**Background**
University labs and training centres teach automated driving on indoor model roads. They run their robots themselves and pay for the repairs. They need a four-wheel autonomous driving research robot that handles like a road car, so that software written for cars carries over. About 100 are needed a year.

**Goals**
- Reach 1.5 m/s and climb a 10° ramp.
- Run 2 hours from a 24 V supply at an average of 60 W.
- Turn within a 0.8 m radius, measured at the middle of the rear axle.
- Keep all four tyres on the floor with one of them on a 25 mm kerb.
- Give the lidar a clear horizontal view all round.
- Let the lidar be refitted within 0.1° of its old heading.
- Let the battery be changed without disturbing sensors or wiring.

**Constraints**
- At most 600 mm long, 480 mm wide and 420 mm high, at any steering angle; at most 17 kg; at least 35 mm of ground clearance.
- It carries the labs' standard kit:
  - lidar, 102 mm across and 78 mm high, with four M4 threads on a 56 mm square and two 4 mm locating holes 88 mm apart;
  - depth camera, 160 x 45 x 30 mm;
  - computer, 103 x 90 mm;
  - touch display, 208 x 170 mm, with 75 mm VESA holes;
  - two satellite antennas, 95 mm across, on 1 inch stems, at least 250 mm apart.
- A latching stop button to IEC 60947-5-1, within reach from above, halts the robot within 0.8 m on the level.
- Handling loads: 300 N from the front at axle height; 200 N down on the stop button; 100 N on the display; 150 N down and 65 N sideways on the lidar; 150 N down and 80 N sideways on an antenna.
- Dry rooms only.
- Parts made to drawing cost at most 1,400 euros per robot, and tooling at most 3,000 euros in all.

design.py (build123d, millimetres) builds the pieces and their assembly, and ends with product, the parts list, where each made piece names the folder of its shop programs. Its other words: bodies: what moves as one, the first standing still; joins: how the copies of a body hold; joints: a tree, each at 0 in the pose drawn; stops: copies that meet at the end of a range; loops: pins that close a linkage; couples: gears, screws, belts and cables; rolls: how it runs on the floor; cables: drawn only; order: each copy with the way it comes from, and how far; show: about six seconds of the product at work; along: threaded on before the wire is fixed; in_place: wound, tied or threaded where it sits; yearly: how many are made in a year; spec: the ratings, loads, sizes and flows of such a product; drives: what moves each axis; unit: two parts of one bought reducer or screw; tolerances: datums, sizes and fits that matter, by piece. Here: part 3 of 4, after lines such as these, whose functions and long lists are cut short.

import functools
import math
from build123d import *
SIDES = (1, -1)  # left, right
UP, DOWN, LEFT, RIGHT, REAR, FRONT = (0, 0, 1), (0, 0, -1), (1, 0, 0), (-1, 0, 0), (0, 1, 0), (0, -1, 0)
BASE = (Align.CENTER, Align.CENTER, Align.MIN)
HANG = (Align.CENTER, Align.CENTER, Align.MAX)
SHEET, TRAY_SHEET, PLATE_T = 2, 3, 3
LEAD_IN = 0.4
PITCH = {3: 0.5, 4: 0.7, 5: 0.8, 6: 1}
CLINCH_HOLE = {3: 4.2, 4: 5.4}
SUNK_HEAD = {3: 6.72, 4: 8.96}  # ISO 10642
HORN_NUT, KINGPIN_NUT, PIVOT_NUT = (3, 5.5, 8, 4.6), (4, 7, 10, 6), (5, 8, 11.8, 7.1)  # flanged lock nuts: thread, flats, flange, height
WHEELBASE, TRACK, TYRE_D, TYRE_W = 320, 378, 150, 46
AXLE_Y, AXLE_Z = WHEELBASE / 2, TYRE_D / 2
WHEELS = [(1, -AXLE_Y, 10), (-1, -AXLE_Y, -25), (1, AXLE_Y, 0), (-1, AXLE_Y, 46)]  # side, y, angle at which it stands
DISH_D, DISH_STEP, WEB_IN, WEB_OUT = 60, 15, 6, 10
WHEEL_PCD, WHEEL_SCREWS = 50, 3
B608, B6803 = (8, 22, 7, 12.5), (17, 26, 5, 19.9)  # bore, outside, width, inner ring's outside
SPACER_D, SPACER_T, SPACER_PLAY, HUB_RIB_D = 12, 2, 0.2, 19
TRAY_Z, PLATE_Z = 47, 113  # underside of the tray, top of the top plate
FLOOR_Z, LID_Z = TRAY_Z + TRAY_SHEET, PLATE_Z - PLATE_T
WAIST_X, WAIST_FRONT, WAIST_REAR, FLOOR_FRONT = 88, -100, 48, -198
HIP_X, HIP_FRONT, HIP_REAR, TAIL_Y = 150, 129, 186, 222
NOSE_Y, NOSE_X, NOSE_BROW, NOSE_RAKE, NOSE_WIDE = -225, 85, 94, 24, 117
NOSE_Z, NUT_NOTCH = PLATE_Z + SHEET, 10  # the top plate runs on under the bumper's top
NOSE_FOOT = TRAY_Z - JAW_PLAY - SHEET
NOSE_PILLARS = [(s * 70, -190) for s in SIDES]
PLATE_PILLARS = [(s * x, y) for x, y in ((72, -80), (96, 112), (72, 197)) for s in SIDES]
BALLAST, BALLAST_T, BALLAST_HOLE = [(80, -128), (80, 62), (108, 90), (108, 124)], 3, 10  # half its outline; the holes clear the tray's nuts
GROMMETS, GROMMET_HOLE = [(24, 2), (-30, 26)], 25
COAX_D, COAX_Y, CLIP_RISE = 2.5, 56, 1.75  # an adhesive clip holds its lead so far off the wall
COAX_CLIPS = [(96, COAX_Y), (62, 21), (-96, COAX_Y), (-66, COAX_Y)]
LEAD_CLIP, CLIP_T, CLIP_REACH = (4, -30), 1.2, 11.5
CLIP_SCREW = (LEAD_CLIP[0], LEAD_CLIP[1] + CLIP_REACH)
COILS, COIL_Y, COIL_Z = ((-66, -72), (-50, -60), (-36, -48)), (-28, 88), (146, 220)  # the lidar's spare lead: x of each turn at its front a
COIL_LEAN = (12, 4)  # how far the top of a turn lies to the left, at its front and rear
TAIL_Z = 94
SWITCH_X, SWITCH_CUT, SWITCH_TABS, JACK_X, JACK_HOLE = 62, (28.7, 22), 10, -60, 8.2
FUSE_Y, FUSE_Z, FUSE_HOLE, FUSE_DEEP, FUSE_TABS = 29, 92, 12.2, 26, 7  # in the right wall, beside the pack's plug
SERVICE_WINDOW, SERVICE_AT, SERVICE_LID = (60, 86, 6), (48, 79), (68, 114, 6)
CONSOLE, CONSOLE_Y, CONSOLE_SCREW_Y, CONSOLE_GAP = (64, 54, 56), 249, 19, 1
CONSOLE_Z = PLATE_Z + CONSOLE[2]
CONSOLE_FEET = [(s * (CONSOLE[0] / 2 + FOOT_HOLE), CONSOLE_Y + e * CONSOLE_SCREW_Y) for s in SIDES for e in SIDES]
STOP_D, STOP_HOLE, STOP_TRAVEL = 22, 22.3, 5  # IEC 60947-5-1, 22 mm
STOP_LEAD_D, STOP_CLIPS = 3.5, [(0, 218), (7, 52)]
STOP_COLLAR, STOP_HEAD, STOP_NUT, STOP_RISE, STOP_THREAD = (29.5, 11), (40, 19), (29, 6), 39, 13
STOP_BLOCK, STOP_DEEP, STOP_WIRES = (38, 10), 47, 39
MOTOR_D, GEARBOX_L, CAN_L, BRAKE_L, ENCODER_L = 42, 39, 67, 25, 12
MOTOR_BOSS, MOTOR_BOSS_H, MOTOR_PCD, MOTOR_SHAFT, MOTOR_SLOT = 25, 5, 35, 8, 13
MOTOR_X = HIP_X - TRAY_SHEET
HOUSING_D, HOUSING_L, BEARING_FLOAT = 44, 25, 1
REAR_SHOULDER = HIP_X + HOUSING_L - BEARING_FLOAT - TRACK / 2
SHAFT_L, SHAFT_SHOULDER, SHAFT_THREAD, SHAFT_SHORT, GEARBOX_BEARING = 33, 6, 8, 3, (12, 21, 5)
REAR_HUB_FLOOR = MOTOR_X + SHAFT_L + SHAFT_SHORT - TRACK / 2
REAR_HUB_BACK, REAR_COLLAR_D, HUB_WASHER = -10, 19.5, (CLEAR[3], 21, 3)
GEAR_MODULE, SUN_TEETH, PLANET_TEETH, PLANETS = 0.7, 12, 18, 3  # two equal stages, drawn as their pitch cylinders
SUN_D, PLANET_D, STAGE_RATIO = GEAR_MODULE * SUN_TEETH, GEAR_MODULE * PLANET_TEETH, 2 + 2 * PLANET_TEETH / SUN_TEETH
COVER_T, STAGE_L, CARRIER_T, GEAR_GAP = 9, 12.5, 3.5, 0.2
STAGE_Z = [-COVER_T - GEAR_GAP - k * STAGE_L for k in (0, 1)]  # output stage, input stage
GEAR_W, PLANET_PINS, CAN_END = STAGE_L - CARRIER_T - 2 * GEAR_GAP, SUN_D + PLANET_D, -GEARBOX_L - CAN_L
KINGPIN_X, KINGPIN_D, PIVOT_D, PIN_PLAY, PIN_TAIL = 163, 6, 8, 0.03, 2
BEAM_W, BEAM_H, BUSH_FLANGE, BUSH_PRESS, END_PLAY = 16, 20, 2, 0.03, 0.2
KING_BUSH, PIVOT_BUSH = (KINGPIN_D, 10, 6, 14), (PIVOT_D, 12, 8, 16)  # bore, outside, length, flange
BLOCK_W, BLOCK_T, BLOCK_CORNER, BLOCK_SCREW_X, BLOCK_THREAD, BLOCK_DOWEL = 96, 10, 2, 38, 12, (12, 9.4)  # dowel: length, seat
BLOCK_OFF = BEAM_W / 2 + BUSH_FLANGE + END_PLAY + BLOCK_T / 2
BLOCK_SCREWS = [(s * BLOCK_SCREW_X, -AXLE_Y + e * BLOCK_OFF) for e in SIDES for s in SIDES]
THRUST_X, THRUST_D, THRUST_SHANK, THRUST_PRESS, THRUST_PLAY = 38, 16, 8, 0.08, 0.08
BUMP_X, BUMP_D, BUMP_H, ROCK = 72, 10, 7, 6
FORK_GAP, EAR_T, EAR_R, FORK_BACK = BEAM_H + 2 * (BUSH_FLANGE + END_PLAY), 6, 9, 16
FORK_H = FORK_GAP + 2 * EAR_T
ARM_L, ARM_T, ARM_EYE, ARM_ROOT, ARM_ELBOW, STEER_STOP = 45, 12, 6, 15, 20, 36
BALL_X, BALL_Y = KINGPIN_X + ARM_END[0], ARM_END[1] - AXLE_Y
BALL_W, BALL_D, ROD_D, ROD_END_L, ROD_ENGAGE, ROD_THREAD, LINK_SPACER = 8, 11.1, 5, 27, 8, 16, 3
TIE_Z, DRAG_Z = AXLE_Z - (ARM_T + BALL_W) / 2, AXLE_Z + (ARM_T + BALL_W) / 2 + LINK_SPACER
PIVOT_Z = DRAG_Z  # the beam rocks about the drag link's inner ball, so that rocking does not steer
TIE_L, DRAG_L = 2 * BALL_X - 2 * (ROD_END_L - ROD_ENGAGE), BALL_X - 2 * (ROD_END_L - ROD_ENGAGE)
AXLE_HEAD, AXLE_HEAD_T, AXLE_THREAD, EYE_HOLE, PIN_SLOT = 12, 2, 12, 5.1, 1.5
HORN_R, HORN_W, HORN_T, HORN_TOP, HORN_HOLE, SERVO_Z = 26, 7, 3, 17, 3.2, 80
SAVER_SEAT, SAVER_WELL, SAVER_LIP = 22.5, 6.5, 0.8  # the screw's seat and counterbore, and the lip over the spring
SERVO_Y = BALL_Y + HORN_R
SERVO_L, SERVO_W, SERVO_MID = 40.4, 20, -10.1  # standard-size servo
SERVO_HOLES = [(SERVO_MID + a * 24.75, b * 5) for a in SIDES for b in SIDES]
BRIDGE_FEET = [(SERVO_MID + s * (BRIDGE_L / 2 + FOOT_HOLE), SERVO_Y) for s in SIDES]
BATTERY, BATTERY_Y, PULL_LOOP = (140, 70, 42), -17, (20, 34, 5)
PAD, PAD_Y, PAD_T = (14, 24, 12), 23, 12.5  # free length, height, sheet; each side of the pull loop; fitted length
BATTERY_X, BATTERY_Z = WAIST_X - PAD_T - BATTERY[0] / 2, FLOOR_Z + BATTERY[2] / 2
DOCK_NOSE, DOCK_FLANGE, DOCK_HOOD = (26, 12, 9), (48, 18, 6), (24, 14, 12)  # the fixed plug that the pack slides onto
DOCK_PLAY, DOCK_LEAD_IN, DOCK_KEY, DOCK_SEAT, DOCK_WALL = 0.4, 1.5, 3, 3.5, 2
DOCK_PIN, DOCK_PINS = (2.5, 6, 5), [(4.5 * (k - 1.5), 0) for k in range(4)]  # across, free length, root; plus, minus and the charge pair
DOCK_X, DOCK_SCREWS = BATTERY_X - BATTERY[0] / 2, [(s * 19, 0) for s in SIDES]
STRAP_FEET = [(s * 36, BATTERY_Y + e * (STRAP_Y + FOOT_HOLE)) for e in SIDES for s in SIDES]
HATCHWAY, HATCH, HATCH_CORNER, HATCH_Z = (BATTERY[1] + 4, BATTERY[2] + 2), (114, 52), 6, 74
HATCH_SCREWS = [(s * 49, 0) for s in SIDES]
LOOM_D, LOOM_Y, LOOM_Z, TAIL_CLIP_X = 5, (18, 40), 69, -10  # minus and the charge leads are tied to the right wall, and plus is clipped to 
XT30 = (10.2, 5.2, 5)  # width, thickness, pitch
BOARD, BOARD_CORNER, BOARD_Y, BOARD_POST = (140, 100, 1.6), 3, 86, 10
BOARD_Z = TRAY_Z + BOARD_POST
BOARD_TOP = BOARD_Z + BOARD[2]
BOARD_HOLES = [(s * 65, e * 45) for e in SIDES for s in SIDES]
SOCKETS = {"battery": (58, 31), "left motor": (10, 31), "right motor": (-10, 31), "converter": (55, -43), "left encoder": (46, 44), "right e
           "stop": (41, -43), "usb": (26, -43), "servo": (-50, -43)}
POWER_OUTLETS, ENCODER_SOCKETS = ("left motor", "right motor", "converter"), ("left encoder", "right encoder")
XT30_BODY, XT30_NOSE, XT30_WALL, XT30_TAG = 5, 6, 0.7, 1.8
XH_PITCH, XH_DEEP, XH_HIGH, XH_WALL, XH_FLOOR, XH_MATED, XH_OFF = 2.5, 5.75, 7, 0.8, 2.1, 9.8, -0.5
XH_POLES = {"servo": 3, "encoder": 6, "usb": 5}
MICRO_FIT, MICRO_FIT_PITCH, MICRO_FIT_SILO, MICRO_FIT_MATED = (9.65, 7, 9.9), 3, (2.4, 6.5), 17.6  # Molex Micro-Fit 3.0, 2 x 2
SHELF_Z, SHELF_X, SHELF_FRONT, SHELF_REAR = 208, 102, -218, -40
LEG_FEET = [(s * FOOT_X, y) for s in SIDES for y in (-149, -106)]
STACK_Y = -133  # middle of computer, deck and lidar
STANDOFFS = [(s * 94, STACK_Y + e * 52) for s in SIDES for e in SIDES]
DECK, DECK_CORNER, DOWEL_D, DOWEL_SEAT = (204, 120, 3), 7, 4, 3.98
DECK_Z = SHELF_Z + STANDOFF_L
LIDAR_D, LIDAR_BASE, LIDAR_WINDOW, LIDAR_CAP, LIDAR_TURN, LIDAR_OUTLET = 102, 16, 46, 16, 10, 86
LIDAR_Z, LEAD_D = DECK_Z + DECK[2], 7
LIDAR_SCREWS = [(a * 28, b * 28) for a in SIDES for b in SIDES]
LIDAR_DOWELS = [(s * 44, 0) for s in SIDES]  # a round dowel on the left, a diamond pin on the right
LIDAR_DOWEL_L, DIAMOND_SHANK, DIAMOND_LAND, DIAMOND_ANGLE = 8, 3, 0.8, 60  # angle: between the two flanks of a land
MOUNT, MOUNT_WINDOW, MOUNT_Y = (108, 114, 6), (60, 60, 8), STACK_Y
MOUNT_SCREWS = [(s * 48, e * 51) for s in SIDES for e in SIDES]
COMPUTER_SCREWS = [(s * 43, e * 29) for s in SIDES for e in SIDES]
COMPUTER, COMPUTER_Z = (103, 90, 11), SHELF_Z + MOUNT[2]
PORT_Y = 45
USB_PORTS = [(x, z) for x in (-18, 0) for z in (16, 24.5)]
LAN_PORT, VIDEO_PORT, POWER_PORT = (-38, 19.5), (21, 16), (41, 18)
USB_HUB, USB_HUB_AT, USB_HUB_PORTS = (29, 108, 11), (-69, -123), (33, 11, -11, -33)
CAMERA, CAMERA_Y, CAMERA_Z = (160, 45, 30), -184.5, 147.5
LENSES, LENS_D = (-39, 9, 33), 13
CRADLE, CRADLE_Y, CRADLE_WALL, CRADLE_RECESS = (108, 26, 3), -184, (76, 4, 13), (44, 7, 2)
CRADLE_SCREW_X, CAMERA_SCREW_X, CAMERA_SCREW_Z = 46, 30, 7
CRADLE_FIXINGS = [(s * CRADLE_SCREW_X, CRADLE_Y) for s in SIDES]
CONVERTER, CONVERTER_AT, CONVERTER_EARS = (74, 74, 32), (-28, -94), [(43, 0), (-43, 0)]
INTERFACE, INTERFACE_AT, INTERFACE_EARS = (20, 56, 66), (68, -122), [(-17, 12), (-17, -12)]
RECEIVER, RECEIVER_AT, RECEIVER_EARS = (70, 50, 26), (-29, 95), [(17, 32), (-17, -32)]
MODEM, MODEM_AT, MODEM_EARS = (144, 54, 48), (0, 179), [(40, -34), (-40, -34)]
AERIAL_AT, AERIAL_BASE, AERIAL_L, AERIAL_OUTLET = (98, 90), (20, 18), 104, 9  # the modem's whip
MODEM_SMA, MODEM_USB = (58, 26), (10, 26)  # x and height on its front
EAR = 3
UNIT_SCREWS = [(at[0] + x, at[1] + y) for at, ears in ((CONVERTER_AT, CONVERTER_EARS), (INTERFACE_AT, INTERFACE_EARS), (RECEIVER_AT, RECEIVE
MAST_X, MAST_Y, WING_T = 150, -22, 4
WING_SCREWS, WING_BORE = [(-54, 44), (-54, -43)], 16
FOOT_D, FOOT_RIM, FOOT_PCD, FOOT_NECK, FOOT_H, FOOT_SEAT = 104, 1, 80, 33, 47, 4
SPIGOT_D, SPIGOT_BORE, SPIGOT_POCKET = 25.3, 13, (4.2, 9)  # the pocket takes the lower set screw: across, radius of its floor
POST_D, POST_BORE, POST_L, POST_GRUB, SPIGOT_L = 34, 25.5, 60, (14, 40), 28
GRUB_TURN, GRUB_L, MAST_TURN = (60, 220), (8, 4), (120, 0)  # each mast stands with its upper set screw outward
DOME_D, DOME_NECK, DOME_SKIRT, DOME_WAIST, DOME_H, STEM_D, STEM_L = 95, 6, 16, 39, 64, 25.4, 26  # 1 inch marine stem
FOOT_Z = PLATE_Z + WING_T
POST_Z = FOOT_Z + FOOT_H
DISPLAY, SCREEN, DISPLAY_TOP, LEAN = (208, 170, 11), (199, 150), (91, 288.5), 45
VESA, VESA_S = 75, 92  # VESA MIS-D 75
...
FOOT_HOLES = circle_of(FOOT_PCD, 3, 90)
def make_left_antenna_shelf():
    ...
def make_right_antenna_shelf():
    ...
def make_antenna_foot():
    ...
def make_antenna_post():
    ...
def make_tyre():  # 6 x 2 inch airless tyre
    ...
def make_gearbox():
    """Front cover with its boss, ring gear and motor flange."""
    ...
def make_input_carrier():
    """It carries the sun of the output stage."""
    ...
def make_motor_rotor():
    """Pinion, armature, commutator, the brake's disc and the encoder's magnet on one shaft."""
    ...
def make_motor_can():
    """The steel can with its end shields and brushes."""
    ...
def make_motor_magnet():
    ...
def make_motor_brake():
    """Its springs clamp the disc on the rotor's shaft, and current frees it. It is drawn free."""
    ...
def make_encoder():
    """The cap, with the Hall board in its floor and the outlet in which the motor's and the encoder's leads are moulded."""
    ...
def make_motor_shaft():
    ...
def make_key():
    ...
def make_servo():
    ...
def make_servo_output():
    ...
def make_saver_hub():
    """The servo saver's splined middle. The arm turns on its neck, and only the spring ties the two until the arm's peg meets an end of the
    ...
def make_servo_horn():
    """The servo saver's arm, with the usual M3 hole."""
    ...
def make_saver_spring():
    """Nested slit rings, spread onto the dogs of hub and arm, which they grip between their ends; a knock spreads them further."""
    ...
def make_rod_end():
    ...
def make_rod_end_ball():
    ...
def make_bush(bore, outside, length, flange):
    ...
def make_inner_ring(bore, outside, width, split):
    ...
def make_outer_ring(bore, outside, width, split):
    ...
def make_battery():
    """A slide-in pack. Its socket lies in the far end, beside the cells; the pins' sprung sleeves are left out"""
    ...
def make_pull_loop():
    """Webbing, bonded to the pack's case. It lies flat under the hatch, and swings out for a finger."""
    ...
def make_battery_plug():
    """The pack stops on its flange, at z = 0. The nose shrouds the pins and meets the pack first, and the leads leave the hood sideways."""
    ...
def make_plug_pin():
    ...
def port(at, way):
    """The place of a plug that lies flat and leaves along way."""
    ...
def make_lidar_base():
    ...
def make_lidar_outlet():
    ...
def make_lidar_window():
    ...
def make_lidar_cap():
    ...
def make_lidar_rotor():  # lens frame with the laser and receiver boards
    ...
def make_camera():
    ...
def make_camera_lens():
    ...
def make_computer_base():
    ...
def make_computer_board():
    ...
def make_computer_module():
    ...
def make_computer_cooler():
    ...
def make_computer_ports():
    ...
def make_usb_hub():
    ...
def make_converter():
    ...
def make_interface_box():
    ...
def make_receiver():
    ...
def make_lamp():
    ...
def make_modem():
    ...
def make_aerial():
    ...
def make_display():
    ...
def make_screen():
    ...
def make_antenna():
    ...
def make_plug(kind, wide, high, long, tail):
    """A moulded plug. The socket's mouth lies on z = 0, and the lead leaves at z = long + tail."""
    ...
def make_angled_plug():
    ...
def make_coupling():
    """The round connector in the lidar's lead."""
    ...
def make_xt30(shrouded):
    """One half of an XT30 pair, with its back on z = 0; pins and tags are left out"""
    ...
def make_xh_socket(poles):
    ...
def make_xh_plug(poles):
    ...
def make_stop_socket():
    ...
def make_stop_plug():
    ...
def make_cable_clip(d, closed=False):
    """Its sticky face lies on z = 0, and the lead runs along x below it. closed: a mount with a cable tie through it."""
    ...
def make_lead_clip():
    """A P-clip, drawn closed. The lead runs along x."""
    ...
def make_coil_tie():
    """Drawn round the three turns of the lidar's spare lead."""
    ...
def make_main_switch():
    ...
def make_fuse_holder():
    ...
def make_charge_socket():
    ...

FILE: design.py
def make_stop_body():
    wide, high = STOP_COLLAR
    with BuildPart() as body:
        revolve(half_section((0, -STOP_THREAD), (STOP_D / 2, -STOP_THREAD), (STOP_D / 2, 0), (wide / 2, 0), (wide / 2, high, 1), (0, high)), Axis.Z)
        with Locations((0, 0, high)):
            Hole(9.15, STOP_TRAVEL + 1)  # the head's stem slides here
    return body.part


def make_stop_head():
    wide, high = STOP_HEAD
    with BuildPart() as head:
        with Locations((0, 0, STOP_RISE)):
            Cylinder(wide / 2, high, align=HANG)
        fillet(head.edges().sort_by(Axis.Z)[-1], high / 2)
        fillet(head.edges().sort_by(Axis.Z)[0], 1.5)
        with Locations((0, 0, STOP_COLLAR[1] - 0.8)):
            Cylinder(9, STOP_RISE - STOP_COLLAR[1] - 2, align=BASE)
    return head.part


def make_stop_nut():
    wide, high = STOP_NUT
    with BuildPart() as nut:
        Cylinder(wide / 2, high, align=BASE)
        with PolarLocations(wide / 2, 12):
            Hole(1.5)
        Hole(STOP_D / 2)
    return nut.part


def make_stop_contacts():
    """Two opening contacts side by side, with a screw terminal at each end."""
    long, wide = STOP_BLOCK
    with BuildPart() as contacts:
        with BuildSketch(Plane.XY.offset(-STOP_THREAD)):
            RectangleRounded(STOP_COLLAR[0], STOP_COLLAR[0], 2)
        extrude(amount=-6)
        with Locations((0, 0, -STOP_DEEP)):
            with GridLocations(0, wide, 1, 2):
                Box(long, wide - 0.3, STOP_DEEP - STOP_THREAD - 6, align=BASE)
            with GridLocations(long - 10, wide, 2, 2):
                Cylinder(3.25, 1, align=BASE, mode=Mode.SUBTRACT)
        with Locations((0, 0, -STOP_WIRES)):
            with GridLocations(long, wide, 2, 2):
                Box(12, 4.5, 4.5, mode=Mode.SUBTRACT)
    return contacts.part


def make_grommet(hole, t):
    r = hole / 2
    with BuildPart() as grommet:
        revolve(half_section((r - 3, 2, 0.8), (r + 2.5, 2, 0.8), (r + 2.5, 0), (r, 0), (r, -t), (r + 1.2, -t), (r - 0.5, -t - 2), (r - 3, -t - 2, 0.8)), Axis.Z)
    return grommet.part


# ---------------------------------------------------------------- fasteners


def hexagon(across, z, length, mode=Mode.ADD):
    with BuildSketch(Plane.XY.offset(z)) as outline:
        RegularPolygon(across / 2, 6, major_radius=False)
    extrude(outline.sketch, length, mode=mode)


@functools.cache
def make_screw(standard, d, length):
    r, tip = d / 2, [(0, -length), (d / 2, -length, 0.1 * d)]
    with BuildPart() as screw:
        if standard == "ISO4762":
            head, top, key = {3: 5.5, 4: 7, 5: 8.5}[d] / 2, d, d - 1 + 0.5 * (d == 3)
            revolve(half_section(*tip, (r, 0), (head, 0), (head, top, 0.1 * d), (0, top)), Axis.Z)
        elif standard == "ISO7380":
            head, top, key = 0.95 * d, 0.55 * d, (d + 1) / 2
            revolve(half_section(*tip, (r, 0), (head, 0), (head, 0.15 * top), (0.8 * head, 0.6 * top), (0.45 * head, top), (0, top)), Axis.Z)
        elif standard == "ISO10642":
            head, top, key = SUNK_HEAD[d] / 2, 0, (d + 1) / 2
            revolve(half_section(*tip, (r, r - head), (head, 0), (0, 0)), Axis.Z)
        else:
            top, key = 0, d / 2
            revolve(half_section(*tip, (r, 0), (0, 0)), Axis.Z)
        hexagon(key, top, -0.35 * d, Mode.SUBTRACT)
    return screw.part


@functools.cache
def make_nut(d, across, high, collar=0):
    with BuildPart() as nut:
        hexagon(across, 0, high)
        if collar:
            Cylinder(0.46 * across, high + collar, align=BASE)
        Hole(d / 2)
    return nut.part


def make_flange_nut(d, across, flange, high):
    with BuildPart() as nut:
        add(make_nut(d, across, 0.75 * high, 0.25 * high))
        revolve(half_section((d / 2, 0), (flange / 2, 0), (flange / 2, 1), (across / 2, 1.8), (d / 2, 1.8)), Axis.Z)
    return nut.part


def make_washer_screw(standard, d, length, washer):
    """A screw with a captive washer, 1 thick, whose underside is z = 0."""
    with BuildPart() as screw:
        with Locations((0, 0, 1)):
            add(make_screw(standard, d, length))
        Cylinder(washer / 2, 1, align=BASE)
    return screw.part


def make_bumper_screw():
    """A cap screw with its captive spring washer and plain washer."""
    with BuildPart() as screw:
        with Locations((0, 0, 2.2)):
            add(make_screw("ISO4762", 5, 16))
        revolve(half_section((0, 0), (5, 0), (5, 1), (4.6, 1), (4.6, 2.2, 0.3), (0, 2.2)), Axis.Z)
    return screw.part


@functools.cache
def make_clinch_nut(d):
    with BuildPart() as nut:
        Cylinder({3: 6.3, 4: 7.9}[d] / 2, d / 2, align=BASE)
        Cylinder(CLINCH_HOLE[d] / 2, 0.9, align=HANG)
        Hole(d / 2)
    return nut.part


def make_pillar():
    with BuildPart() as pillar:
        hexagon(8, 0, LID_Z - FLOOR_Z)
        with Locations(facing((0, 0, LID_Z - FLOOR_Z), UP), facing((0, 0, 0), DOWN)):
            Hole(5 / 2, 12)
    return pillar.part


def make_round(d, length):
    with BuildPart() as piece:
        Cylinder(d / 2, length, align=BASE)
        chamfer(piece.edges().sort_by(Axis.Z)[-1], LEAD_IN)
    return piece.part


def make_diamond_pin():
    """It is pressed into the deck up to its head, with the lands across the line of the two pins, so that it only clocks the lidar."""
    land, head = math.sqrt(DOWEL_D**2 - DIAMOND_LAND**2) / 2, LIDAR_DOWEL_L - DECK[2]
    waist = DIAMOND_LAND / 2 + land * math.tan(math.radians(DIAMOND_ANGLE / 2))
    with BuildPart() as pin:
        revolve(half_section((0, 0), (DIAMOND_SHANK / 2, 0, LEAD_IN), (DIAMOND_SHANK / 2, DECK[2]), (DOWEL_D / 2, DECK[2]), (DOWEL_D / 2, LIDAR_DOWEL_L, LEAD_IN), (0, LIDAR_DOWEL_L)), Axis.Z)
        with BuildSketch(Plane.XY.offset(DECK[2])):
            Rectangle(2 * DOWEL_D, 2 * land)
            Polygon(*symmetric([(DIAMOND_LAND / 2, -land), (waist, 0), (DIAMOND_LAND / 2, land)]), align=None, mode=Mode.SUBTRACT)
        extrude(amount=head, mode=Mode.SUBTRACT)
    return pin.part


# ---------------------------------------------------------------- places

TRAY_AT, COMPUTER_AT, USB_HUB_PLACE = Pos(0, 0, TRAY_Z), Pos(0, STACK_Y, COMPUTER_Z), Pos(*USB_HUB_AT, SHELF_Z)
LIDAR_AT, SERVO_AT, CAMERA_AT = Pos(0, STACK_Y, LIDAR_Z), Pos(0, SERVO_Y, SERVO_Z), Pos(0, CAMERA_Y, CAMERA_Z)
INTERFACE_PLACE, RECEIVER_PLACE = Pos(*INTERFACE_AT, PLATE_Z), Pos(*RECEIVER_AT, PLATE_Z)
SCREEN_WAY = (0, math.cos(math.radians(LEAN)), math.sin(math.radians(LEAN)))
BEHIND_SCREEN = tuple(-v for v in SCREEN_WAY)
DISPLAY_AT = Plane((0, *DISPLAY_TOP), x_dir=LEFT, z_dir=SCREEN_WAY).location
WHEEL_AT = [Pos(s * TRACK / 2, y, AXLE_Z) * Rot(0, 90 * s, 0) * Rot(0, 0, turn + 90 * (s + 1)) for s, y, turn in WHEELS]
FRONT_AT, REAR_AT = WHEEL_AT[:2], WHEEL_AT[2:]
MOTOR_AT = [Pos(s * MOTOR_X, AXLE_Y, AXLE_Z) * Rot(0, 90 * s, 0) for s in SIDES]
CASE_AT = [at * Rot(0, 0, -90 - 45 * s) for at, s in zip(MOTOR_AT, SIDES)]
SHAFT_AT = [at * Pos(0, 0, MOTOR_X - TRACK / 2) for at in REAR_AT]
KING_AT = [Pos(s * KINGPIN_X, -AXLE_Y, AXLE_Z) for s in SIDES]
MAST_AT = [Pos(s * MAST_X, MAST_Y) for s in SIDES]
POST_AT = [at * Rot(0, 0, turn) for at, turn in zip(MAST_AT, MAST_TURN)]
STOP_PLACE, HATCH_AT = Pos(0, CONSOLE_Y, CONSOLE_Z), Plane.YZ.offset(WAIST_X).location * Pos(BATTERY_Y, HATCH_Z)
SOCKET_AT = {name: Pos(x, y + BOARD_Y, BOARD_TOP) for name, (x, y) in SOCKETS.items()}
XT30_MATED = 2 * XT30_BODY + XT30_NOSE
MATING = Pos(0, 0, XT30_MATED) * Rot(180, 0, 0)
DOCK_AT, FUSE_AT = port((DOCK_X, BATTERY_Y, BATTERY_Z), LEFT), port((-WAIST_X, FUSE_Y, FUSE_Z), RIGHT)
TAIL_AT = {x: port((x, TAIL_Y, TAIL_Z), REAR) for x in (SWITCH_X, JACK_X)}
LOOM_AT = [port((TRAY_SHEET - WAIST_X, y, LOOM_Z), RIGHT) for y in LOOM_Y]
CLIPS_AT = [*(Plane((x, y, PLATE_Z), x_dir=REAR, z_dir=DOWN).location for x, y in STOP_CLIPS), port((TAIL_CLIP_X, TAIL_Y - TRAY_SHEET, TAIL_Z), REAR)]
COIL_X = sum(COILS[0] + COILS[-1]) / 4
COIL_TIES_AT = [Pos(COIL_X, sum(COIL_Y) / 2, COIL_Z[0]), Pos(COIL_X + sum(COIL_LEAN) / 2, sum(COIL_Y) / 2, COIL_Z[1]) * Rot(0, 180, 0)]
BALLS = [(BALL_X, TIE_Z, 180), (-BALL_X, TIE_Z, 0), (BALL_X, DRAG_Z, 180), (0, DRAG_Z, 0)]  # x, z, way of the shank
BALL_AT = [Pos(x, BALL_Y, z) * Rot(0, 0, turn) for x, z, turn in BALLS]
COUPLING_AT = facing((-90, 25, 268), (0.2, -0.95, -0.22))
CHEEK_SCREWS = [(s, *behind_display(at, CHEEK_SCREW_N)) for s in SIDES for at in CHEEK_SCREW_S]
USB_AT = [*(COMPUTER_AT * port((x, PORT_Y, z), REAR) for x, z in USB_PORTS), *(USB_HUB_PLACE * port((-USB_HUB[0] / 2, y, USB_HUB[2] / 2), RIGHT) for y in USB_HUB_PORTS[2:])]
LAN_AT = [COMPUTER_AT * port((LAN_PORT[0], PORT_Y, LAN_PORT[1]), REAR), INTERFACE_PLACE * port((0, INTERFACE[1] / 2, 34), REAR)]
POWER_AT = [COMPUTER_AT * port((POWER_PORT[0], PORT_Y, POWER_PORT[1]), REAR), INTERFACE_PLACE * port((0, INTERFACE[1] / 2, 16), REAR)]
VIDEO_AT = COMPUTER_AT * port((VIDEO_PORT[0], PORT_Y, VIDEO_PORT[1]), REAR)
HDMI_AT, TOUCH_AT = (DISPLAY_AT * port((-DISPLAY[0] / 2, s, DISPLAY[2] / 2), RIGHT) for s in (HDMI_S, TOUCH_S))
USB_PLUG, LAN_PLUG, POWER_PLUG = ("usb", 16, 8, 24, 12), ("lan", 14, 12, 20, 10), ("barrel", 10, 10, 20, 10)
VIDEO_PLUG, TOUCH_PLUG = ("video", 19, 10, 28, 10), ("usb-c", 11, 6.5, 12, 4)


def each(places, piece):
    return [place * piece for place in places]


def standing(points, z, way=UP):
    return [facing((x, y, z), way) for x, y in points]


def button(d, length):
    return make_screw("ISO7380", d, length)


def cap(d, length):
    return make_screw("ISO4762", d, length)


def sunk(d, length):
    return make_screw("ISO10642", d, length)


FOOT_FIXINGS = [at for s in SIDES for at in moved(FOOT_HOLES, s * MAST_X, MAST_Y)]
SERVO_FIXINGS, BOARD_FIXINGS, MOUNT_FIXINGS = moved(SERVO_HOLES, y=SERVO_Y), moved(BOARD_HOLES, y=BOARD_Y), moved(MOUNT_SCREWS, y=MOUNT_Y)
BEARING_Z = (-SPACER_T / 2 - B608[2], SPACER_T / 2)
PIVOT_END = BLOCK_OFF + BLOCK_T / 2

if __name__ == "__main__":
    assembly = Compound(children=[
        TRAY_AT * make_tray(),  # Tray-1

        *each(standing(BRIDGE_FEET + STRAP_FEET, TRAY_Z, DOWN), make_clinch_nut(4)),  # Tray nut
        *each(standing(BOARD_FIXINGS, TRAY_Z), make_ring(3, CLINCH_HOLE[3], BOARD_POST)),  # Board post
        *each(standing(NOSE_PILLARS + PLATE_PILLARS, FLOOR_Z), make_pillar()),  # Pillar
        *each(standing(PLATE_PILLARS[4:], TRAY_Z, DOWN), button(5, 12)),  # Floor screw
        Pos(0, 0, TRAY_Z - BALLAST_T) * make_ballast_plate(),  # Ballast plate-1
        *each(standing(PLATE_PILLARS[:4], TRAY_Z - BALLAST_T, DOWN), button(5, 16)),  # Ballast screw
        *each(standing(NOSE_PILLARS, TRAY_Z, DOWN), cap(5, 12)),  # Nose screw
        Pos(0, 0, LID_Z) * make_top_plate(),  # Top plate-1
        *each(standing(PLATE_NUTS, LID_Z, DOWN), make_clinch_nut(4)),  # Plate nut
        *each(standing(PLATE_PILLARS, PLATE_Z), button(5, 12)),  # Plate screw
        *each(standing(GROMMETS, PLATE_Z), make_grommet(GROMMET_HOLE, PLATE_T)),  # Grommet
        Pos(0, NOSE_Y, NOSE_FOOT) * make_nose(),  # Bumper-1
        *each(standing(CRADLE_FIXINGS, PLATE_Z, DOWN), make_clinch_nut(4)),  # Bumper nut
        *each(standing(NOSE_PILLARS, NOSE_Z), make_bumper_screw()),  # Bumper screw
        TAIL_AT[SWITCH_X] * make_main_switch(),  # Main switch-1
        FUSE_AT * make_fuse_holder(),  # Fuse holder-1
        FUSE_AT * Pos(0, 0, -TRAY_SHEET - 3) * make_nut(12, 15, 3),  # Fuse holder nut-1
        TAIL_AT[JACK_X] * make_charge_socket(),  # Charge socket-1
        TAIL_AT[JACK_X] * Pos(0, 0, -TRAY_SHEET - 2) * make_nut(8, 11, 2),  # Charge socket nut-1
        Pos(*SERVICE_AT, PLATE_Z) * make_service_lid(),  # Service lid-1
        *each(standing(LID_SCREWS, PLATE_Z + PLATE_T), button(4, 8)),  # Lid screw
        Pos(0, CONSOLE_Y, PLATE_Z) * make_stop_console(),  # Stop console-1
        *each(standing(CONSOLE_FEET, PLATE_Z + SHEET), button(4, 8)),  # Console screw
        STOP_PLACE * make_stop_body(),  # Stop button body-1
        STOP_PLACE * make_stop_head(),  # Stop button head-1
        STOP_PLACE * Pos(0, 0, -SHEET - STOP_NUT[1]) * make_stop_nut(),  # Stop button nut-1
        STOP_PLACE * make_stop_contacts(),  # Stop button contacts-1
        Pos(BATTERY_X, BATTERY_Y, FLOOR_Z) * make_battery(),  # Battery-1
        DOCK_AT * Pos(0, 0, BATTERY[0]) * make_pull_loop(),  # Pull loop-1
        DOCK_AT * make_battery_plug(),  # Battery plug-1
        *each([DOCK_AT * Pos(y, z) for y, z in DOCK_PINS], make_plug_pin()),  # Plug pin
        *each([DOCK_AT * facing((y, z, -DOCK_FLANGE[2] - SHEET), DOWN) for y, z in DOCK_SCREWS], make_clinch_nut(3)),  # Strap nut
        *each([DOCK_AT * Pos(y, z, -DOCK_SEAT) for y, z in DOCK_SCREWS], button(3, 6)),  # Plug screw
        *each(LOOM_AT, make_cable_clip(LOOM_D, closed=True)),  # Loom tie
        *each(CLIPS_AT, make_cable_clip(STOP_LEAD_D)),  # Cable clip
        HATCH_AT * make_battery_hatch(),  # Battery hatch-1
        *each([HATCH_AT * facing((y, z, -TRAY_SHEET), DOWN) for y, z in HATCH_SCREWS], make_clinch_nut(4)),  # Hatch nut
        *each([HATCH_AT * Pos(y, z, SHEET) for y, z in HATCH_SCREWS], button(4, 8)),  # Hatch screw
        *each([Pos(WAIST_X - PAD[0] / 2, BATTERY_Y + s * PAD_Y + PAD[2] / 2, BATTERY_Z) * Rot(90, 0, 0) for s in SIDES], make_battery_pad()),  # Battery pad
        Pos(0, BATTERY_Y, FLOOR_Z) * make_battery_strap(),  # Battery strap-1
        *each(standing(STRAP_FEET, FLOOR_Z + SHEET), button(4, 8)),  # Strap screw
        Pos(0, BOARD_Y, BOARD_Z) * make_controller(),  # Controller-1
        *each(standing(BOARD_FIXINGS, BOARD_TOP), button(3, 8)),  # Board screw
        SOCKET_AT["battery"] * make_xt30(True),  # Inlet socket-1
        SOCKET_AT["battery"] * MATING * make_xt30(False),  # Inlet plug-1
        *each([SOCKET_AT[name] for name in POWER_OUTLETS], make_xt30(False)),  # Outlet socket
        *each([SOCKET_AT[name] * MATING for name in POWER_OUTLETS], make_xt30(True)),  # Outlet plug
        *each([SOCKET_AT[name] for name in ENCODER_SOCKETS], make_xh_socket(XH_POLES["encoder"])),  # Signal socket
        *each([SOCKET_AT[name] for name in ENCODER_SOCKETS], make_xh_plug(XH_POLES["encoder"])),  # Signal plug
        SOCKET_AT["servo"] * make_xh_socket(XH_POLES["servo"]),  # Servo socket-1
        SOCKET_AT["servo"] * make_xh_plug(XH_POLES["servo"]),  # Servo plug-1
        SOCKET_AT["usb"] * make_xh_socket(XH_POLES["usb"]),  # Data socket-1
        SOCKET_AT["usb"] * make_xh_plug(XH_POLES["usb"]),  # Data plug-1
        SOCKET_AT["stop"] * make_stop_socket(),  # Stop socket-1
        SOCKET_AT["stop"] * make_stop_plug(),  # Stop plug-1
        *each(CASE_AT, make_gearbox()),  # Gearbox
        *each([at * Pos(0, 0, z) for at in CASE_AT for z in (0, -COVER_T)], make_ring(*GEARBOX_BEARING)),  # Gearbox bearing
        *each([at * Pos(0, 0, 4 - GEARBOX_L) for at in CASE_AT], make_ring(10, SUN_D + 2 * PLANET_D, 0.5)),  # Thrust washer
        *each(CASE_AT, make_motor_can()),  # Motor can
        *each([at * Rot(0, 0, turn) for at in CASE_AT for turn in (20, 200)], make_motor_magnet()),  # Motor magnet
        *each(CASE_AT, make_motor_brake()),  # Motor brake
        *each(CASE_AT, make_encoder()),  # Encoder
        *each(SHAFT_AT, make_motor_rotor()),  # Motor rotor
        *each(SHAFT_AT, make_input_carrier()),  # Input carrier
        *each([at * Pos(x, y, z - STAGE_L + GEAR_GAP) for at in SHAFT_AT for z in STAGE_Z for x, y in circle_of(PLANET_PINS, PLANETS)], make_ring(4, PLANET_D - GEAR_GAP, GEAR_W)),  # Planet
        *each(SHAFT_AT, make_motor_shaft()),  # Motor shaft
        *each(SHAFT_AT, make_key()),  # Key
        *each([at * Pos(0, 0, TRAY_SHEET) for at in MOTOR_AT], make_bearing_housing()),  # Bearing housing
        *each([at * Pos(x, y, TRAY_SHEET + HOUSING_L) for at in MOTOR_AT for x, y in circle_of(MOTOR_PCD, 4, 45)], button(4, 35)),  # Motor screw
        *each([at * Pos(0, 0, REAR_SHOULDER - B6803[2]) for at in REAR_AT], make_outer_ring(*B6803)),  # Rear bearing outer
        *each([at * Pos(0, 0, REAR_SHOULDER - B6803[2]) for at in REAR_AT], make_inner_ring(*B6803)),  # Rear bearing inner
        *each(REAR_AT, make_rear_hub()),  # Rear hub
        *each([at * Pos(0, 0, REAR_HUB_FLOOR) for at in REAR_AT], make_hub_washer()),  # Hub washer
        *each([at * Pos(0, 0, REAR_HUB_FLOOR + HUB_WASHER[2]) for at in REAR_AT], cap(3, 12)),  # Hub screw
        *each([Pos(0, -AXLE_Y + e * BLOCK_OFF, PIVOT_Z) * Rot(90, 0, 0) for e in SIDES], make_pivot_block()),  # Pivot block
        *each([facing((s * THRUST_X, e * (BLOCK_OFF - BLOCK_T / 2) - AXLE_Y, AXLE_Z), (0, -e, 0)) for e in SIDES for s in SIDES], make_thrust_pad()),  # Thrust pad
        *each(standing(BLOCK_SCREWS, LID_Z - BLOCK_DOWEL[1]), make_round(DOWEL_D, BLOCK_DOWEL[0])),  # Block dowel
        *each(standing(BLOCK_SCREWS, TRAY_Z, DOWN), button(5, 12)),  # Block screw
        facing((0, PIVOT_END - AXLE_Y, PIVOT_Z), REAR) * make_pivot_pin(),  # Pivot pin-1
        facing((0, -PIVOT_END - AXLE_Y, PIVOT_Z), FRONT) * make_flange_nut(*PIVOT_NUT),  # Pivot nut-1
        *each(standing([(s * BUMP_X, -AXLE_Y) for s in SIDES], FLOOR_Z), make_round(BUMP_D, BUMP_H)),  # Bump stop
        Pos(0, -AXLE_Y, AXLE_Z) * make_beam(),  # Beam-1
        *each([facing((0, e * BEAM_W / 2 - AXLE_Y, PIVOT_Z), (0, e, 0)) for e in SIDES], make_bush(*PIVOT_BUSH)),  # Pivot bush
        *each([at * facing((0, 0, e * BEAM_H / 2), (0, 0, e)) for at in KING_AT for e in SIDES], make_bush(*KING_BUSH)),  # Kingpin bush
        *each([at * Rot(0, 90 - 90 * s, 0) for at, s in zip(KING_AT, SIDES)], make_knuckle()),  # Knuckle
        *each([at * Pos(0, 0, FORK_H / 2) for at in KING_AT], make_kingpin()),  # Kingpin
        *each([at * facing((0, 0, -FORK_H / 2), DOWN) for at in KING_AT], make_flange_nut(*KINGPIN_NUT)),  # Kingpin nut
        *each([at * facing((s * (EAR_R + AXLE_HEAD_T), 0, 0), (s, 0, 0)) for at, s in zip(KING_AT, SIDES)], make_stub_axle()),  # Stub axle
        *each([at * Pos(0, 0, BEARING_Z[0] - SPACER_T) for at in FRONT_AT], make_bearing_spacer()),  # Bearing spacer
        *each([at * Pos(0, 0, BEARING_Z[1] - SPACER_T) for at in FRONT_AT], make_hub_spacer()),  # Hub spacer
        *each([at * Pos(0, 0, z) for at in FRONT_AT for z in BEARING_Z], make_inner_ring(*B608)),  # Front bearing inner
        *each([at * Pos(0, 0, z) for at in FRONT_AT for z in BEARING_Z], make_outer_ring(*B608)),  # Front bearing outer
        *each(FRONT_AT, make_front_hub()),  # Front hub
        *each([at * Pos(0, 0, BEARING_Z[1] + B608[2]) for at in FRONT_AT], make_washer_screw("ISO7380", 5, 10, 11)),  # Axle screw
        *each(WHEEL_AT, make_rim()),  # Rim
        *each(WHEEL_AT, make_tyre()),  # Tyre
        *each(WHEEL_AT, make_bead_ring()),  # Bead ring
        *each([at * Pos(x, y, WEB_OUT) for at in WHEEL_AT for x, y in circle_of(WHEEL_PCD, WHEEL_SCREWS)], cap(4, 10)),  # Wheel screw
        *each(BALL_AT, make_rod_end()),  # Rod end
        *each(BALL_AT, make_rod_end_ball()),  # Rod end ball
        *each([at * facing((ROD_END_L, 0, 0), LEFT) for at in BALL_AT], make_nut(5, 8, 2.5)),  # Jam nut
        facing((-TIE_L / 2, BALL_Y, TIE_Z), LEFT) * make_tie_rod(),  # Tie rod-1
        facing((ROD_END_L - ROD_ENGAGE, BALL_Y, DRAG_Z), LEFT) * make_drag_link(),  # Drag link-1
        Pos(BALL_X, BALL_Y, AXLE_Z + ARM_T / 2) * make_link_spacer(),  # Link spacer-1
        Pos(BALL_X, BALL_Y, DRAG_Z + BALL_W / 2) * button(5, 40),  # Long link bolt-1
        Pos(-BALL_X, BALL_Y, AXLE_Z + ARM_T / 2) * button(5, 30),  # Link bolt-1
        Pos(0, BALL_Y, SERVO_Z + HORN_TOP) * button(3, 20),  # Horn bolt-1
        Pos(0, BALL_Y, DRAG_Z + BALL_W / 2) * make_horn_spacer(),  # Horn spacer-1
        facing((0, BALL_Y, DRAG_Z - BALL_W / 2), DOWN) * make_flange_nut(*HORN_NUT),  # Horn nut-1
        *each(standing([(s * BALL_X, BALL_Y) for s in SIDES], TIE_Z - BALL_W / 2, DOWN), make_nut(5, 8, 4.7, 1.5)),  # Link nut
        Pos(SERVO_MID, SERVO_Y, FLOOR_Z) * make_servo_bridge(),  # Servo bridge-1
        *each(standing(SERVO_FIXINGS, SERVO_Z - SHEET, DOWN), make_clinch_nut(3)),  # Bridge nut
        *each(standing(BRIDGE_FEET, FLOOR_Z + SHEET), button(4, 8)),  # Bridge screw
        SERVO_AT * make_servo(),  # Servo-1
        SERVO_AT * make_servo_output(),  # Servo output-1
        SERVO_AT * make_saver_hub(),  # Saver hub-1
        SERVO_AT * make_saver_spring(),  # Saver spring-1
        SERVO_AT * make_servo_horn(),  # Servo horn-1
        SERVO_AT * Pos(0, 0, SAVER_SEAT) * button(3, 12),  # Saver screw-1
        *each(standing(SERVO_FIXINGS, SERVO_Z + 2.5), make_washer_screw("ISO7380", 3, 8, 7)),  # Servo screw
        Pos(*CONVERTER_AT, PLATE_Z) * make_converter(),  # Converter-1
        INTERFACE_PLACE * make_interface_box(),  # Lidar interface-1
        RECEIVER_PLACE * make_receiver(),  # Receiver-1
        RECEIVER_PLACE * facing((-27, -RECEIVER[1] / 2, 19), FRONT) * make_lamp(),  # Receiver lamp-1
        Pos(*MODEM_AT, PLATE_Z) * make_modem(),  # Modem-1
        Pos(*AERIAL_AT, PLATE_Z) * make_aerial(),  # Modem aerial-1
        facing((*AERIAL_AT, LID_Z), DOWN) * button(4, 10),  # Aerial screw-1
        *each(standing(UNIT_SCREWS, PLATE_Z + EAR), button(4, 8)),  # Unit screw
        Pos(0, CRADLE_Y, NOSE_Z) * make_camera_cradle(),  # Camera cradle-1
        *each(standing(CRADLE_FIXINGS, NOSE_Z + CRADLE[2]), button(4, 8)),  # Cradle screw
        CAMERA_AT * make_camera(),  # Camera-1
        *each([CAMERA_AT * facing((x, 3.5 - CAMERA[1] / 2, 1), FRONT) for x in LENSES], make_camera_lens()),  # Camera lens
        *each([facing((s * CAMERA_SCREW_X, CRADLE_Y - CRADLE[1] / 2, NOSE_Z + CAMERA_SCREW_Z), FRONT) for s in SIDES], cap(3, 10)),  # Camera screw
        Pos(0, 0, SHELF_Z) * make_computer_shelf(),  # Computer shelf-1
        *each(standing(MOUNT_FIXINGS, SHELF_Z - SHEET, DOWN), make_clinch_nut(3)),  # Shelf nut
        *each(standing(LEG_FEET, PLATE_Z + SHEET), button(4, 8)),  # Leg screw
        Pos(0, MOUNT_Y, SHELF_Z) * make_computer_mount(),  # Computer mount-1
        *each(standing(MOUNT_FIXINGS, COMPUTER_Z), button(3, 10)),  # Mount screw
        *each(standing(moved(COMPUTER_SCREWS, y=STACK_Y), SHELF_Z, DOWN), sunk(3, 12)),  # Computer screw
        COMPUTER_AT * make_computer_base(),  # Computer base-1
        COMPUTER_AT * make_computer_board(),  # Computer board-1
        COMPUTER_AT * make_computer_module(),  # Computer module-1
        COMPUTER_AT * make_computer_cooler(),  # Computer cooler-1
        COMPUTER_AT * make_computer_ports(),  # Computer ports-1
        USB_HUB_PLACE * make_usb_hub(),  # USB hub-1
        *each(standing(STANDOFFS, SHELF_Z), make_deck_standoff()),  # Deck standoff
        *each(standing(STANDOFFS, SHELF_Z - SHEET, DOWN), button(3, 8)),  # Standoff screw
        Pos(0, STACK_Y, DECK_Z) * make_lidar_deck(),  # Lidar deck-1
        *each(standing(STANDOFFS, LIDAR_Z), button(3, 8)),  # Deck screw
        Pos(0, STACK_Y, DECK_Z) * Pos(*LIDAR_DOWELS[0]) * make_round(DOWEL_D, LIDAR_DOWEL_L),  # Lidar dowel-1
        Pos(0, STACK_Y, DECK_Z) * Pos(*LIDAR_DOWELS[1]) * make_diamond_pin(),  # Lidar diamond pin-1
        *each(standing(moved(LIDAR_SCREWS, y=STACK_Y), DECK_Z, DOWN), button(4, 10)),  # Lidar screw
        LIDAR_AT * make_lidar_base(),  # Lidar base-1
        LIDAR_AT * make_lidar_outlet(),  # Lidar outlet-1
        LIDAR_AT * make_lidar_window(),  # Lidar window-1
        LIDAR_AT * make_lidar_cap(),  # Lidar cap-1
        LIDAR_AT * make_lidar_rotor(),  # Lidar rotor-1
        COUPLING_AT * make_coupling(),  # Lead coupling-1
        *each(COIL_TIES_AT, make_coil_tie()),  # Coil tie
        Pos(*LEAD_CLIP, PLATE_Z) * make_lead_clip(),  # Lead clip-1
        Pos(*CLIP_SCREW, PLATE_Z + 2 * CLIP_T) * make_washer_screw("ISO7380", 4, 10, 9),  # Clip screw-1
        *each(standing(COAX_CLIPS, LID_Z), make_cable_clip(COAX_D)),  # Coax clip
        MAST_AT[0] * Pos(0, 0, PLATE_Z) * make_left_antenna_shelf(),  # Left antenna shelf-1
        MAST_AT[1] * Pos(0, 0, PLATE_Z) * make_right_antenna_shelf(),  # Right antenna shelf-1
        *each(standing(FOOT_FIXINGS, PLATE_Z, DOWN), make_clinch_nut(4)),  # Foot nut
        *each([at * Pos(0, 0, FOOT_Z) for at in MAST_AT], make_grommet(WING_BORE, WING_T)),  # Mast grommet
        *each(standing(WING_FIXINGS, FOOT_Z), sunk(4, 10)),  # Antenna shelf screw
        *each([at * Pos(0, 0, FOOT_Z) for at in POST_AT], make_antenna_foot()),  # Antenna foot
        *each(standing(FOOT_FIXINGS, FOOT_Z + FOOT_SEAT), button(4, 10)),  # Foot screw
        *each([at * Pos(0, 0, POST_Z) for at in POST_AT], make_antenna_post()),  # Antenna post
        *each([at * Rot(0, 0, GRUB_TURN[0]) * facing((SPIGOT_POCKET[1] + GRUB_L[0], 0, POST_Z + POST_GRUB[0]), LEFT) for at in POST_AT], make_screw("ISO4026", 4, GRUB_L[0])),  # Spigot screw
        *each([at * Rot(0, 0, GRUB_TURN[1]) * facing((STEM_D / 2 + GRUB_L[1], 0, POST_Z + POST_GRUB[1]), LEFT) for at in POST_AT], make_screw("ISO4026", 4, GRUB_L[1])),  # Post screw
        *each([at * Pos(0, 0, POST_Z + POST_L) for at in MAST_AT], make_antenna()),  # Antenna
        Pos(CARRIER_X + SHEET, 0, PLATE_Z) * make_left_cheek(),  # Left cheek-1
        Pos(-CARRIER_X - SHEET, 0, PLATE_Z) * make_right_cheek(),  # Right cheek-1
        *each(standing(CHEEK_FEET, PLATE_Z + SHEET), button(4, 8)),  # Cheek screw
        DISPLAY_AT * make_display_carrier(),  # Display carrier-1
        *each([facing((s * (CARRIER_X - SHEET), y, z), (-s, 0, 0)) for s, y, z in CHEEK_SCREWS], make_clinch_nut(4)),  # Carrier nut
        *each([facing((s * (CARRIER_X + SHEET), y, z), (s, 0, 0)) for s, y, z in CHEEK_SCREWS], button(4, 8)),  # Carrier screw
        DISPLAY_AT * make_display(),  # Display-1
        DISPLAY_AT * make_screen(),  # Screen-1
        *each([DISPLAY_AT * facing((a * VESA / 2, VESA_S + b * VESA / 2, -SHEET), DOWN) for a in SIDES for b in SIDES], button(4, 8)),  # Display screw
        *each(USB_AT, make_plug(*USB_PLUG)),  # USB plug
        *each(LAN_AT, make_plug(*LAN_PLUG)),  # Ethernet plug
        *each(POWER_AT, make_plug(*POWER_PLUG)),  # Power plug
        VIDEO_AT * make_plug(*VIDEO_PLUG),  # Video plug-1
        TOUCH_AT * make_plug(*TOUCH_PLUG),  # Touch plug-1
        HDMI_AT * make_angled_plug(),  # HDMI plug-1
    ])


# ---------------------------------------------------------------- the product


def copies(name, *numbers):
    return [f"{name}-{k}" for k in numbers]


def first(name, count):
    return copies(name, *range(1, count + 1))


def put(names, way, travel=30):
    return {"put": [names] if isinstance(names, str) else names, "from": list(way), "travel": travel}


def group(name, *steps):
    return {"group": name, "steps": list(steps)}


def start(*names):
    return {"put": list(names)}


def made(name, material, finish, **more):
    return {name: {"folder": name.lower().replace(" ", "_"), "material": material, "finish": finish, **more}}


def bought(what, *names, **more):
    return {name: {"bought": what, **more} for name in names}


def thread(d, at, way, deep, male=False, pitch=None):
    return {"male": male, "d": d, "pitch": pitch or PITCH[d], "from": list(at), "to": [a + w * deep for a, w in zip(at, way)]}


def spot(place, x=0, y=0, z=0):
    return tuple((place * Pos(x, y, z)).position)

def lead(d, finish, *corners, radius=None):
    """A cable on the frame along straight runs, with the corners rounded as widely as they allow, or to radius."""
    corners = [Vector(c) for c in corners]
    runs = [b - a for a, b in zip(corners, corners[1:])]
    room = [run.length / (1 if k in (0, len(runs) - 1) else 2) for k, run in enumerate(runs)]
    stations = [(corners[0], runs[0])]
    for k, corner in enumerate(corners[1:-1]):
        a, b = runs[k].normalized(), runs[k + 1].normalized()
        half = math.radians(a.get_angle(b)) / 2
        reach = min(room[k], room[k + 1], radius * math.tan(half) if radius else math.inf)
        if half < 0.001:
            stations.append((corner, a))
        else:
            stations += [(corner - a * reach, a), (corner + (b - a).normalized() * reach * math.tan(half / 2), a + b), (corner + b * reach, b)]
    stations.append((corners[-1], runs[-1]))
    stations = [s for k, s in enumerate(stations) if k == 0 or (s[0] - stations[k - 1][0]).length > 0.5]
    return {"d": d, "finish": finish, "through": [["frame", [round(v, 2) for v in at], [round(v, 3) for v in way.normalized()]] for at, way in stations]}


def out_of(place, plug, further):
    """Where the lead leaves a plug, and a point further along its line."""
    return [spot(place, z=plug[3] + plug[4] + more) for more in (0, further)]


def onto(name, z, shift=0):
    """Above a socket of the controller, and down into its plug."""
    top = XT30_MATED if name in ("battery", *POWER_OUTLETS) else MICRO_FIT_MATED if name == "stop" else XH_MATED
    return [spot(SOCKET_AT[name], shift, 0, high) for high in (z - BOARD_TOP, top)]


def with_slack(name, x, y, d, shift=0):
    """From above, down through the grommet ahead of the service lid, and in a bight to a socket of the controller's front row."""
    (gx, gy), (sx, _), high = GROMMETS[0], SOCKETS[name], LID_Z - 8
    return [(gx + x, gy + y, high), (sx + shift, 54, high), *((sx + shift, 88, z) for z in (high, high - 6 * d)), *onto(name, high - 6 * d, shift)]


def from_motor(s, x):
    """Out of a gear motor's cap."""
    return [(s * x, AXLE_Y - r * math.sqrt(0.5), AXLE_Z + r * math.sqrt(0.5)) for r in (MOTOR_D / 2 + 2, MOTOR_D / 2 + 12)]


def from_tail(x, deep, y):
    """Forward from a terminal of the switch panel."""
    return [(x, TAIL_Y - deep - 6, TAIL_Z), (x, y, TAIL_Z)]


def from_plug(x, z):
    """Rearward out of the battery plug's hood."""
    return [spot(DOCK_AT, DOCK_HOOD[0] / 2 + out, z, x + 4 - DOCK_FLANGE[2] - DOCK_HOOD[2]) for out in (0, 4)]


def in_loom(x, z):
    """Through both ties on the right wall."""
    return [spot(at, -more, z, -x - CLIP_RISE - LOOM_D / 2) for at, more in zip(LOOM_AT, (-6, 12))]


def in_clip(k, *along):
    return [spot(CLIPS_AT[k], x, 0, -CLIP_RISE - STOP_LEAD_D / 2) for x in along]


def through_plate(k, dx, dy, below, above):
    return [(GROMMETS[k][0] + dx, GROMMETS[k][1] + dy, z) for z in (below, above)]


def coil(front, rear):
    """One turn of the lidar's spare lead."""
    (near, far), (low, high) = COIL_Y, COIL_Z
    return [(front, near, low), (rear, far, low), (rear + COIL_LEAN[1], far, high), (front + COIL_LEAN[0], near, high)]


BLACK, RED, WHITE, GREY, YELLOW = "black rubber", "red plastic", "white plastic", "#3c3d40 plastic", "yellow plastic"
CONVERTER_X = CONVERTER_AT[0] + CONVERTER[0] / 2
OUTLET = LIDAR_AT * Rot(0, 0, LIDAR_TURN)
GROMMET_X, GROMMET_Y = GROMMETS[0]
MODEM_FRONT = MODEM_AT[1] - MODEM[1] / 2
FUSE_TAB_X, SWITCH_IN = FUSE_DEEP + 3 - WAIST_X, SWITCH_X - SWITCH_TABS
STOP_SHEATH = in_clip(0, 14)[0]
COAX_RUNS = [[(120, COAX_Y), (80, COAX_Y), (80, COAX_CLIPS[1][1]), (0, COAX_CLIPS[1][1])], [(-120, COAX_Y), (-50, COAX_Y)]]

# Electrics. Cables inside the chassis and under the shelf
# 24 V, 10 A rated and 20 A for seconds: the protected pack, through the fixed plug that it slides onto, the 16 A time-lag fuse beside that plug and the
#   main switch to the controller's XT30 (2.5 mm2). The charge socket goes through the same plug to the pack's own fused line. No lead lies behind the hatch.
# Motor rail, 24 V, 16 A peak: through the controller's main relay, which closes only when the rail has been precharged and read back. A diode to the pack
#   and a suppressor take what the motors return. Each gear motor has a bridge of two BTN8982, which the microcontroller limits to 8 A by their current
#   sense (XT30, 1 mm2), and a changeover relay that at rest lays it across 2.7 ohm; its encoder and its brake's coil share a lead (JST XH, 6 poles).
# Stop button (latching Micro-Fit, the only one of its kind): one contact feeds the coils of all four relays and both brakes, so that a stop, a blown fuse or the main
#   switch brakes both motors and cuts the servo's supply; the other carries the bridges' enable and lets the servo's pulse pass. The microcontroller
#   drops both when commands cease, and waits for a new start after a stop.
# Servo rail, 7.4 V, under 3 A at stall (JST XH, 3 poles): the controller's step-down converter, through a relay of its own behind the converter's
#   capacitor, and read back. In a stop the servo is dead, and the wheels can be pushed aside by hand.
# Logic, 5 V and 3.3 V, 0.3 A: the controller's regulators, ahead of the relay. Commands come by USB from the hub (JST XH, 5 poles).
# 12 V, 5 A: the finned converter, fed from the controller ahead of the relay (1.5 mm2), for the computer with its fan and for the lidar's interface box.
# USB, 5 V: from the computer to display, receiver, modem and hub, and from the hub to the camera. Lidar data by Ethernet; antennas and the modem's aerial by RG316.
#   Three wires take the receiver's time pulse to the lidar's interface box.
# Only the leads of converter, USB and stop button join the top plate to the chassis; they are plugged under the service lid.
CABLES = [
    lead(3, RED, from_plug(0, 4.5)[0], (-77, 15, 75), *((FUSE_TAB_X, FUSE_Y - FUSE_TABS / 2, z) for z in (74, FUSE_Z - 2)), radius=10),
    lead(3, RED, (FUSE_TAB_X, FUSE_Y + FUSE_TABS / 2, FUSE_Z), (FUSE_TAB_X, 90, FUSE_Z), (-54, 136, 100), (-54, 176, 100), *in_clip(2, 44, -30),
         *((x, TAIL_Y - 22, TAIL_Z) for x in (SWITCH_IN - 14, SWITCH_IN)), radius=12),
    lead(3, RED, *from_tail(SWITCH_X, 20, 186), (SWITCH_X, 168, 100), *onto("battery", 100, XT30[2] / 2), radius=11),
    lead(3, BLACK, *from_plug(0, 0), *in_loom(0, 0.9), (-76, 106, 88), (30, 106, 88), *onto("battery", 88, -XT30[2] / 2), radius=12),
    *[lead(1.5, finish, *from_plug(e * 0.8, -4), *in_loom(e * 0.8, -1.4), (e - 82, 112, 78), (e - 78, 138, 100), (JACK_X + e * 2 - 2, 176, 100), *from_tail(JACK_X + e * 2, 9, 190)[::-1], radius=8)
      for e, finish in zip(SIDES, (RED, BLACK))],
    lead(STOP_LEAD_D, GREY, STOP_SHEATH, *in_clip(0, -5), *((x, y, PLATE_Z + 2) for x, y in ((0, 204), (10, 150), (10, 68))), *in_clip(1, 5, -12), (GROMMET_X + 3, 28, 130),
         *through_plate(0, 3, 2, LID_Z - 7, 130)[::-1], (33.5, 54, LID_Z - 7), (33.5, 92, LID_Z - 7), (47, 92, 86), (47, 66, 87), *onto("stop", 87), radius=11),
    *[lead(1.2, YELLOW, *(spot(STOP_PLACE, s * (STOP_BLOCK[0] / 2 + x), e * 5, -STOP_WIRES) for x in (-6, 7)),
           *((s * x, y, STOP_SHEATH[2] + e * 0.7) for x, y in ((STOP_BLOCK[0] / 2 + 7, CONSOLE_Y + e * 5), (0.7, CONSOLE_Y + e * 5), (0.7, STOP_SHEATH[1]))), radius=5) for s in SIDES for e in SIDES],
    *[lead(2, finish, *from_motor(s, 8 + e * 1.5), *onto(f"{name} motor", 98, s * e * XT30[2] / 2), radius=7) for s, name in zip(SIDES, ("left", "right")) for e, finish in zip(SIDES, (RED, BLACK))],
    *[lead(3, GREY, *from_motor(s, 13), *onto(f"{name} encoder", 97), radius=9) for s, name in zip(SIDES, ("left", "right"))],
    lead(1.5, RED, (SERVO_MID + SERVO_L / 2, SERVO_Y, 57), (19, SERVO_Y, 57), (19, -70, 57), (19, -70, 99), (-50, 0, 99), *onto("servo", 99), radius=7),
    *[lead(2.4, finish, (CONVERTER_X, -66, 130 + e * 2), (26, -66, 130 + e * 2), (2, -36, 131 + e * 2), (2, GROMMET_Y - 4.5, 133 + e * 2), (GROMMET_X + 2.5 + e * 1.5, GROMMET_Y - 4.5 - e * 0.5, 133 + e * 2),
           *with_slack("converter", 2.5 + e * 1.5, -4.5 - e * 0.5, 2.5, e * XT30[2] / 2), radius=7.5) for e, finish in zip(SIDES, (RED, BLACK))],
    lead(3, BLACK, *out_of(USB_AT[4], USB_PLUG, 12), (-131.5, -128, 193), (-60, -122, 193), (-20, -80, 175), (-2, -24, 150), (-2, GROMMET_Y, 141), (GROMMET_X - 4, GROMMET_Y, 141),
         *with_slack("usb", -4, 0, 3), radius=12),
    lead(3, BLACK, *out_of(USB_AT[5], USB_PLUG, 12), (-131.5, -143, 193), (-84, -143, 193), (-84, -90, 180), (-88, -45, 132), (-90, 12, 154), (-84, 8, 122), (-83, -40, 142), (-84, -70, 114),
         (-80, -112, 150), (-80, -148, 162), (-26, -149, 176), (42, -144, 168), (42, -116, 190), (-16, -116, 190), (-16, -140, 184),
         *((-8, CAMERA_Y + CAMERA[1] / 2 + y, CAMERA_Z + 2) for y in (22, 0)), radius=14),
    *[lead(COAX_D, BLACK, (s * MAST_X, MAST_Y, POST_Z + POST_L + 8 - STEM_L), (s * MAST_X, MAST_Y, 98), *((x, y, LID_Z - CLIP_RISE - COAX_D / 2) for x, y in run), *through_plate(1, s * 4, 0, 99, PLATE_Z + 16),
           (RECEIVER_AT[0] + s * 7, 42, PLATE_Z + 16), spot(RECEIVER_PLACE, s * 7, -RECEIVER[1] / 2 - 12, 16), radius=13) for s, run in zip(SIDES, COAX_RUNS)],
    lead(COAX_D, BLACK, *((AERIAL_AT[0] - x, AERIAL_AT[1], PLATE_Z + AERIAL_OUTLET) for x in (AERIAL_BASE[0] / 2, 22)),
         *((MODEM_SMA[0], MODEM_FRONT - y, PLATE_Z + MODEM_SMA[1]) for y in (36, 12))),
    lead(3, BLACK, (CONVERTER_X, -84, 134), (28, -84, 134), (34, -28, 180), *out_of(POWER_AT[0], POWER_PLUG, 28)[::-1]),
    lead(3, RED, (CONVERTER_X, -106, 124), (34, -106, 124), (42, -44, 122), *out_of(POWER_AT[1], POWER_PLUG, 20)[::-1]),
    *[lead(1.2, finish, *((x, y, z + 1.5 * k) for x, y, z in ((INTERFACE_AT[0] - INTERFACE[0] / 2, -98, 137), (42, -98, 137), (38, -60, 139), (-8, -44, 139), (-9, 20, 118),
                                                               (-13, RECEIVER_AT[1] - RECEIVER[1] / 2, 117))), radius=12) for k, finish in enumerate((RED, "green plastic", YELLOW))],
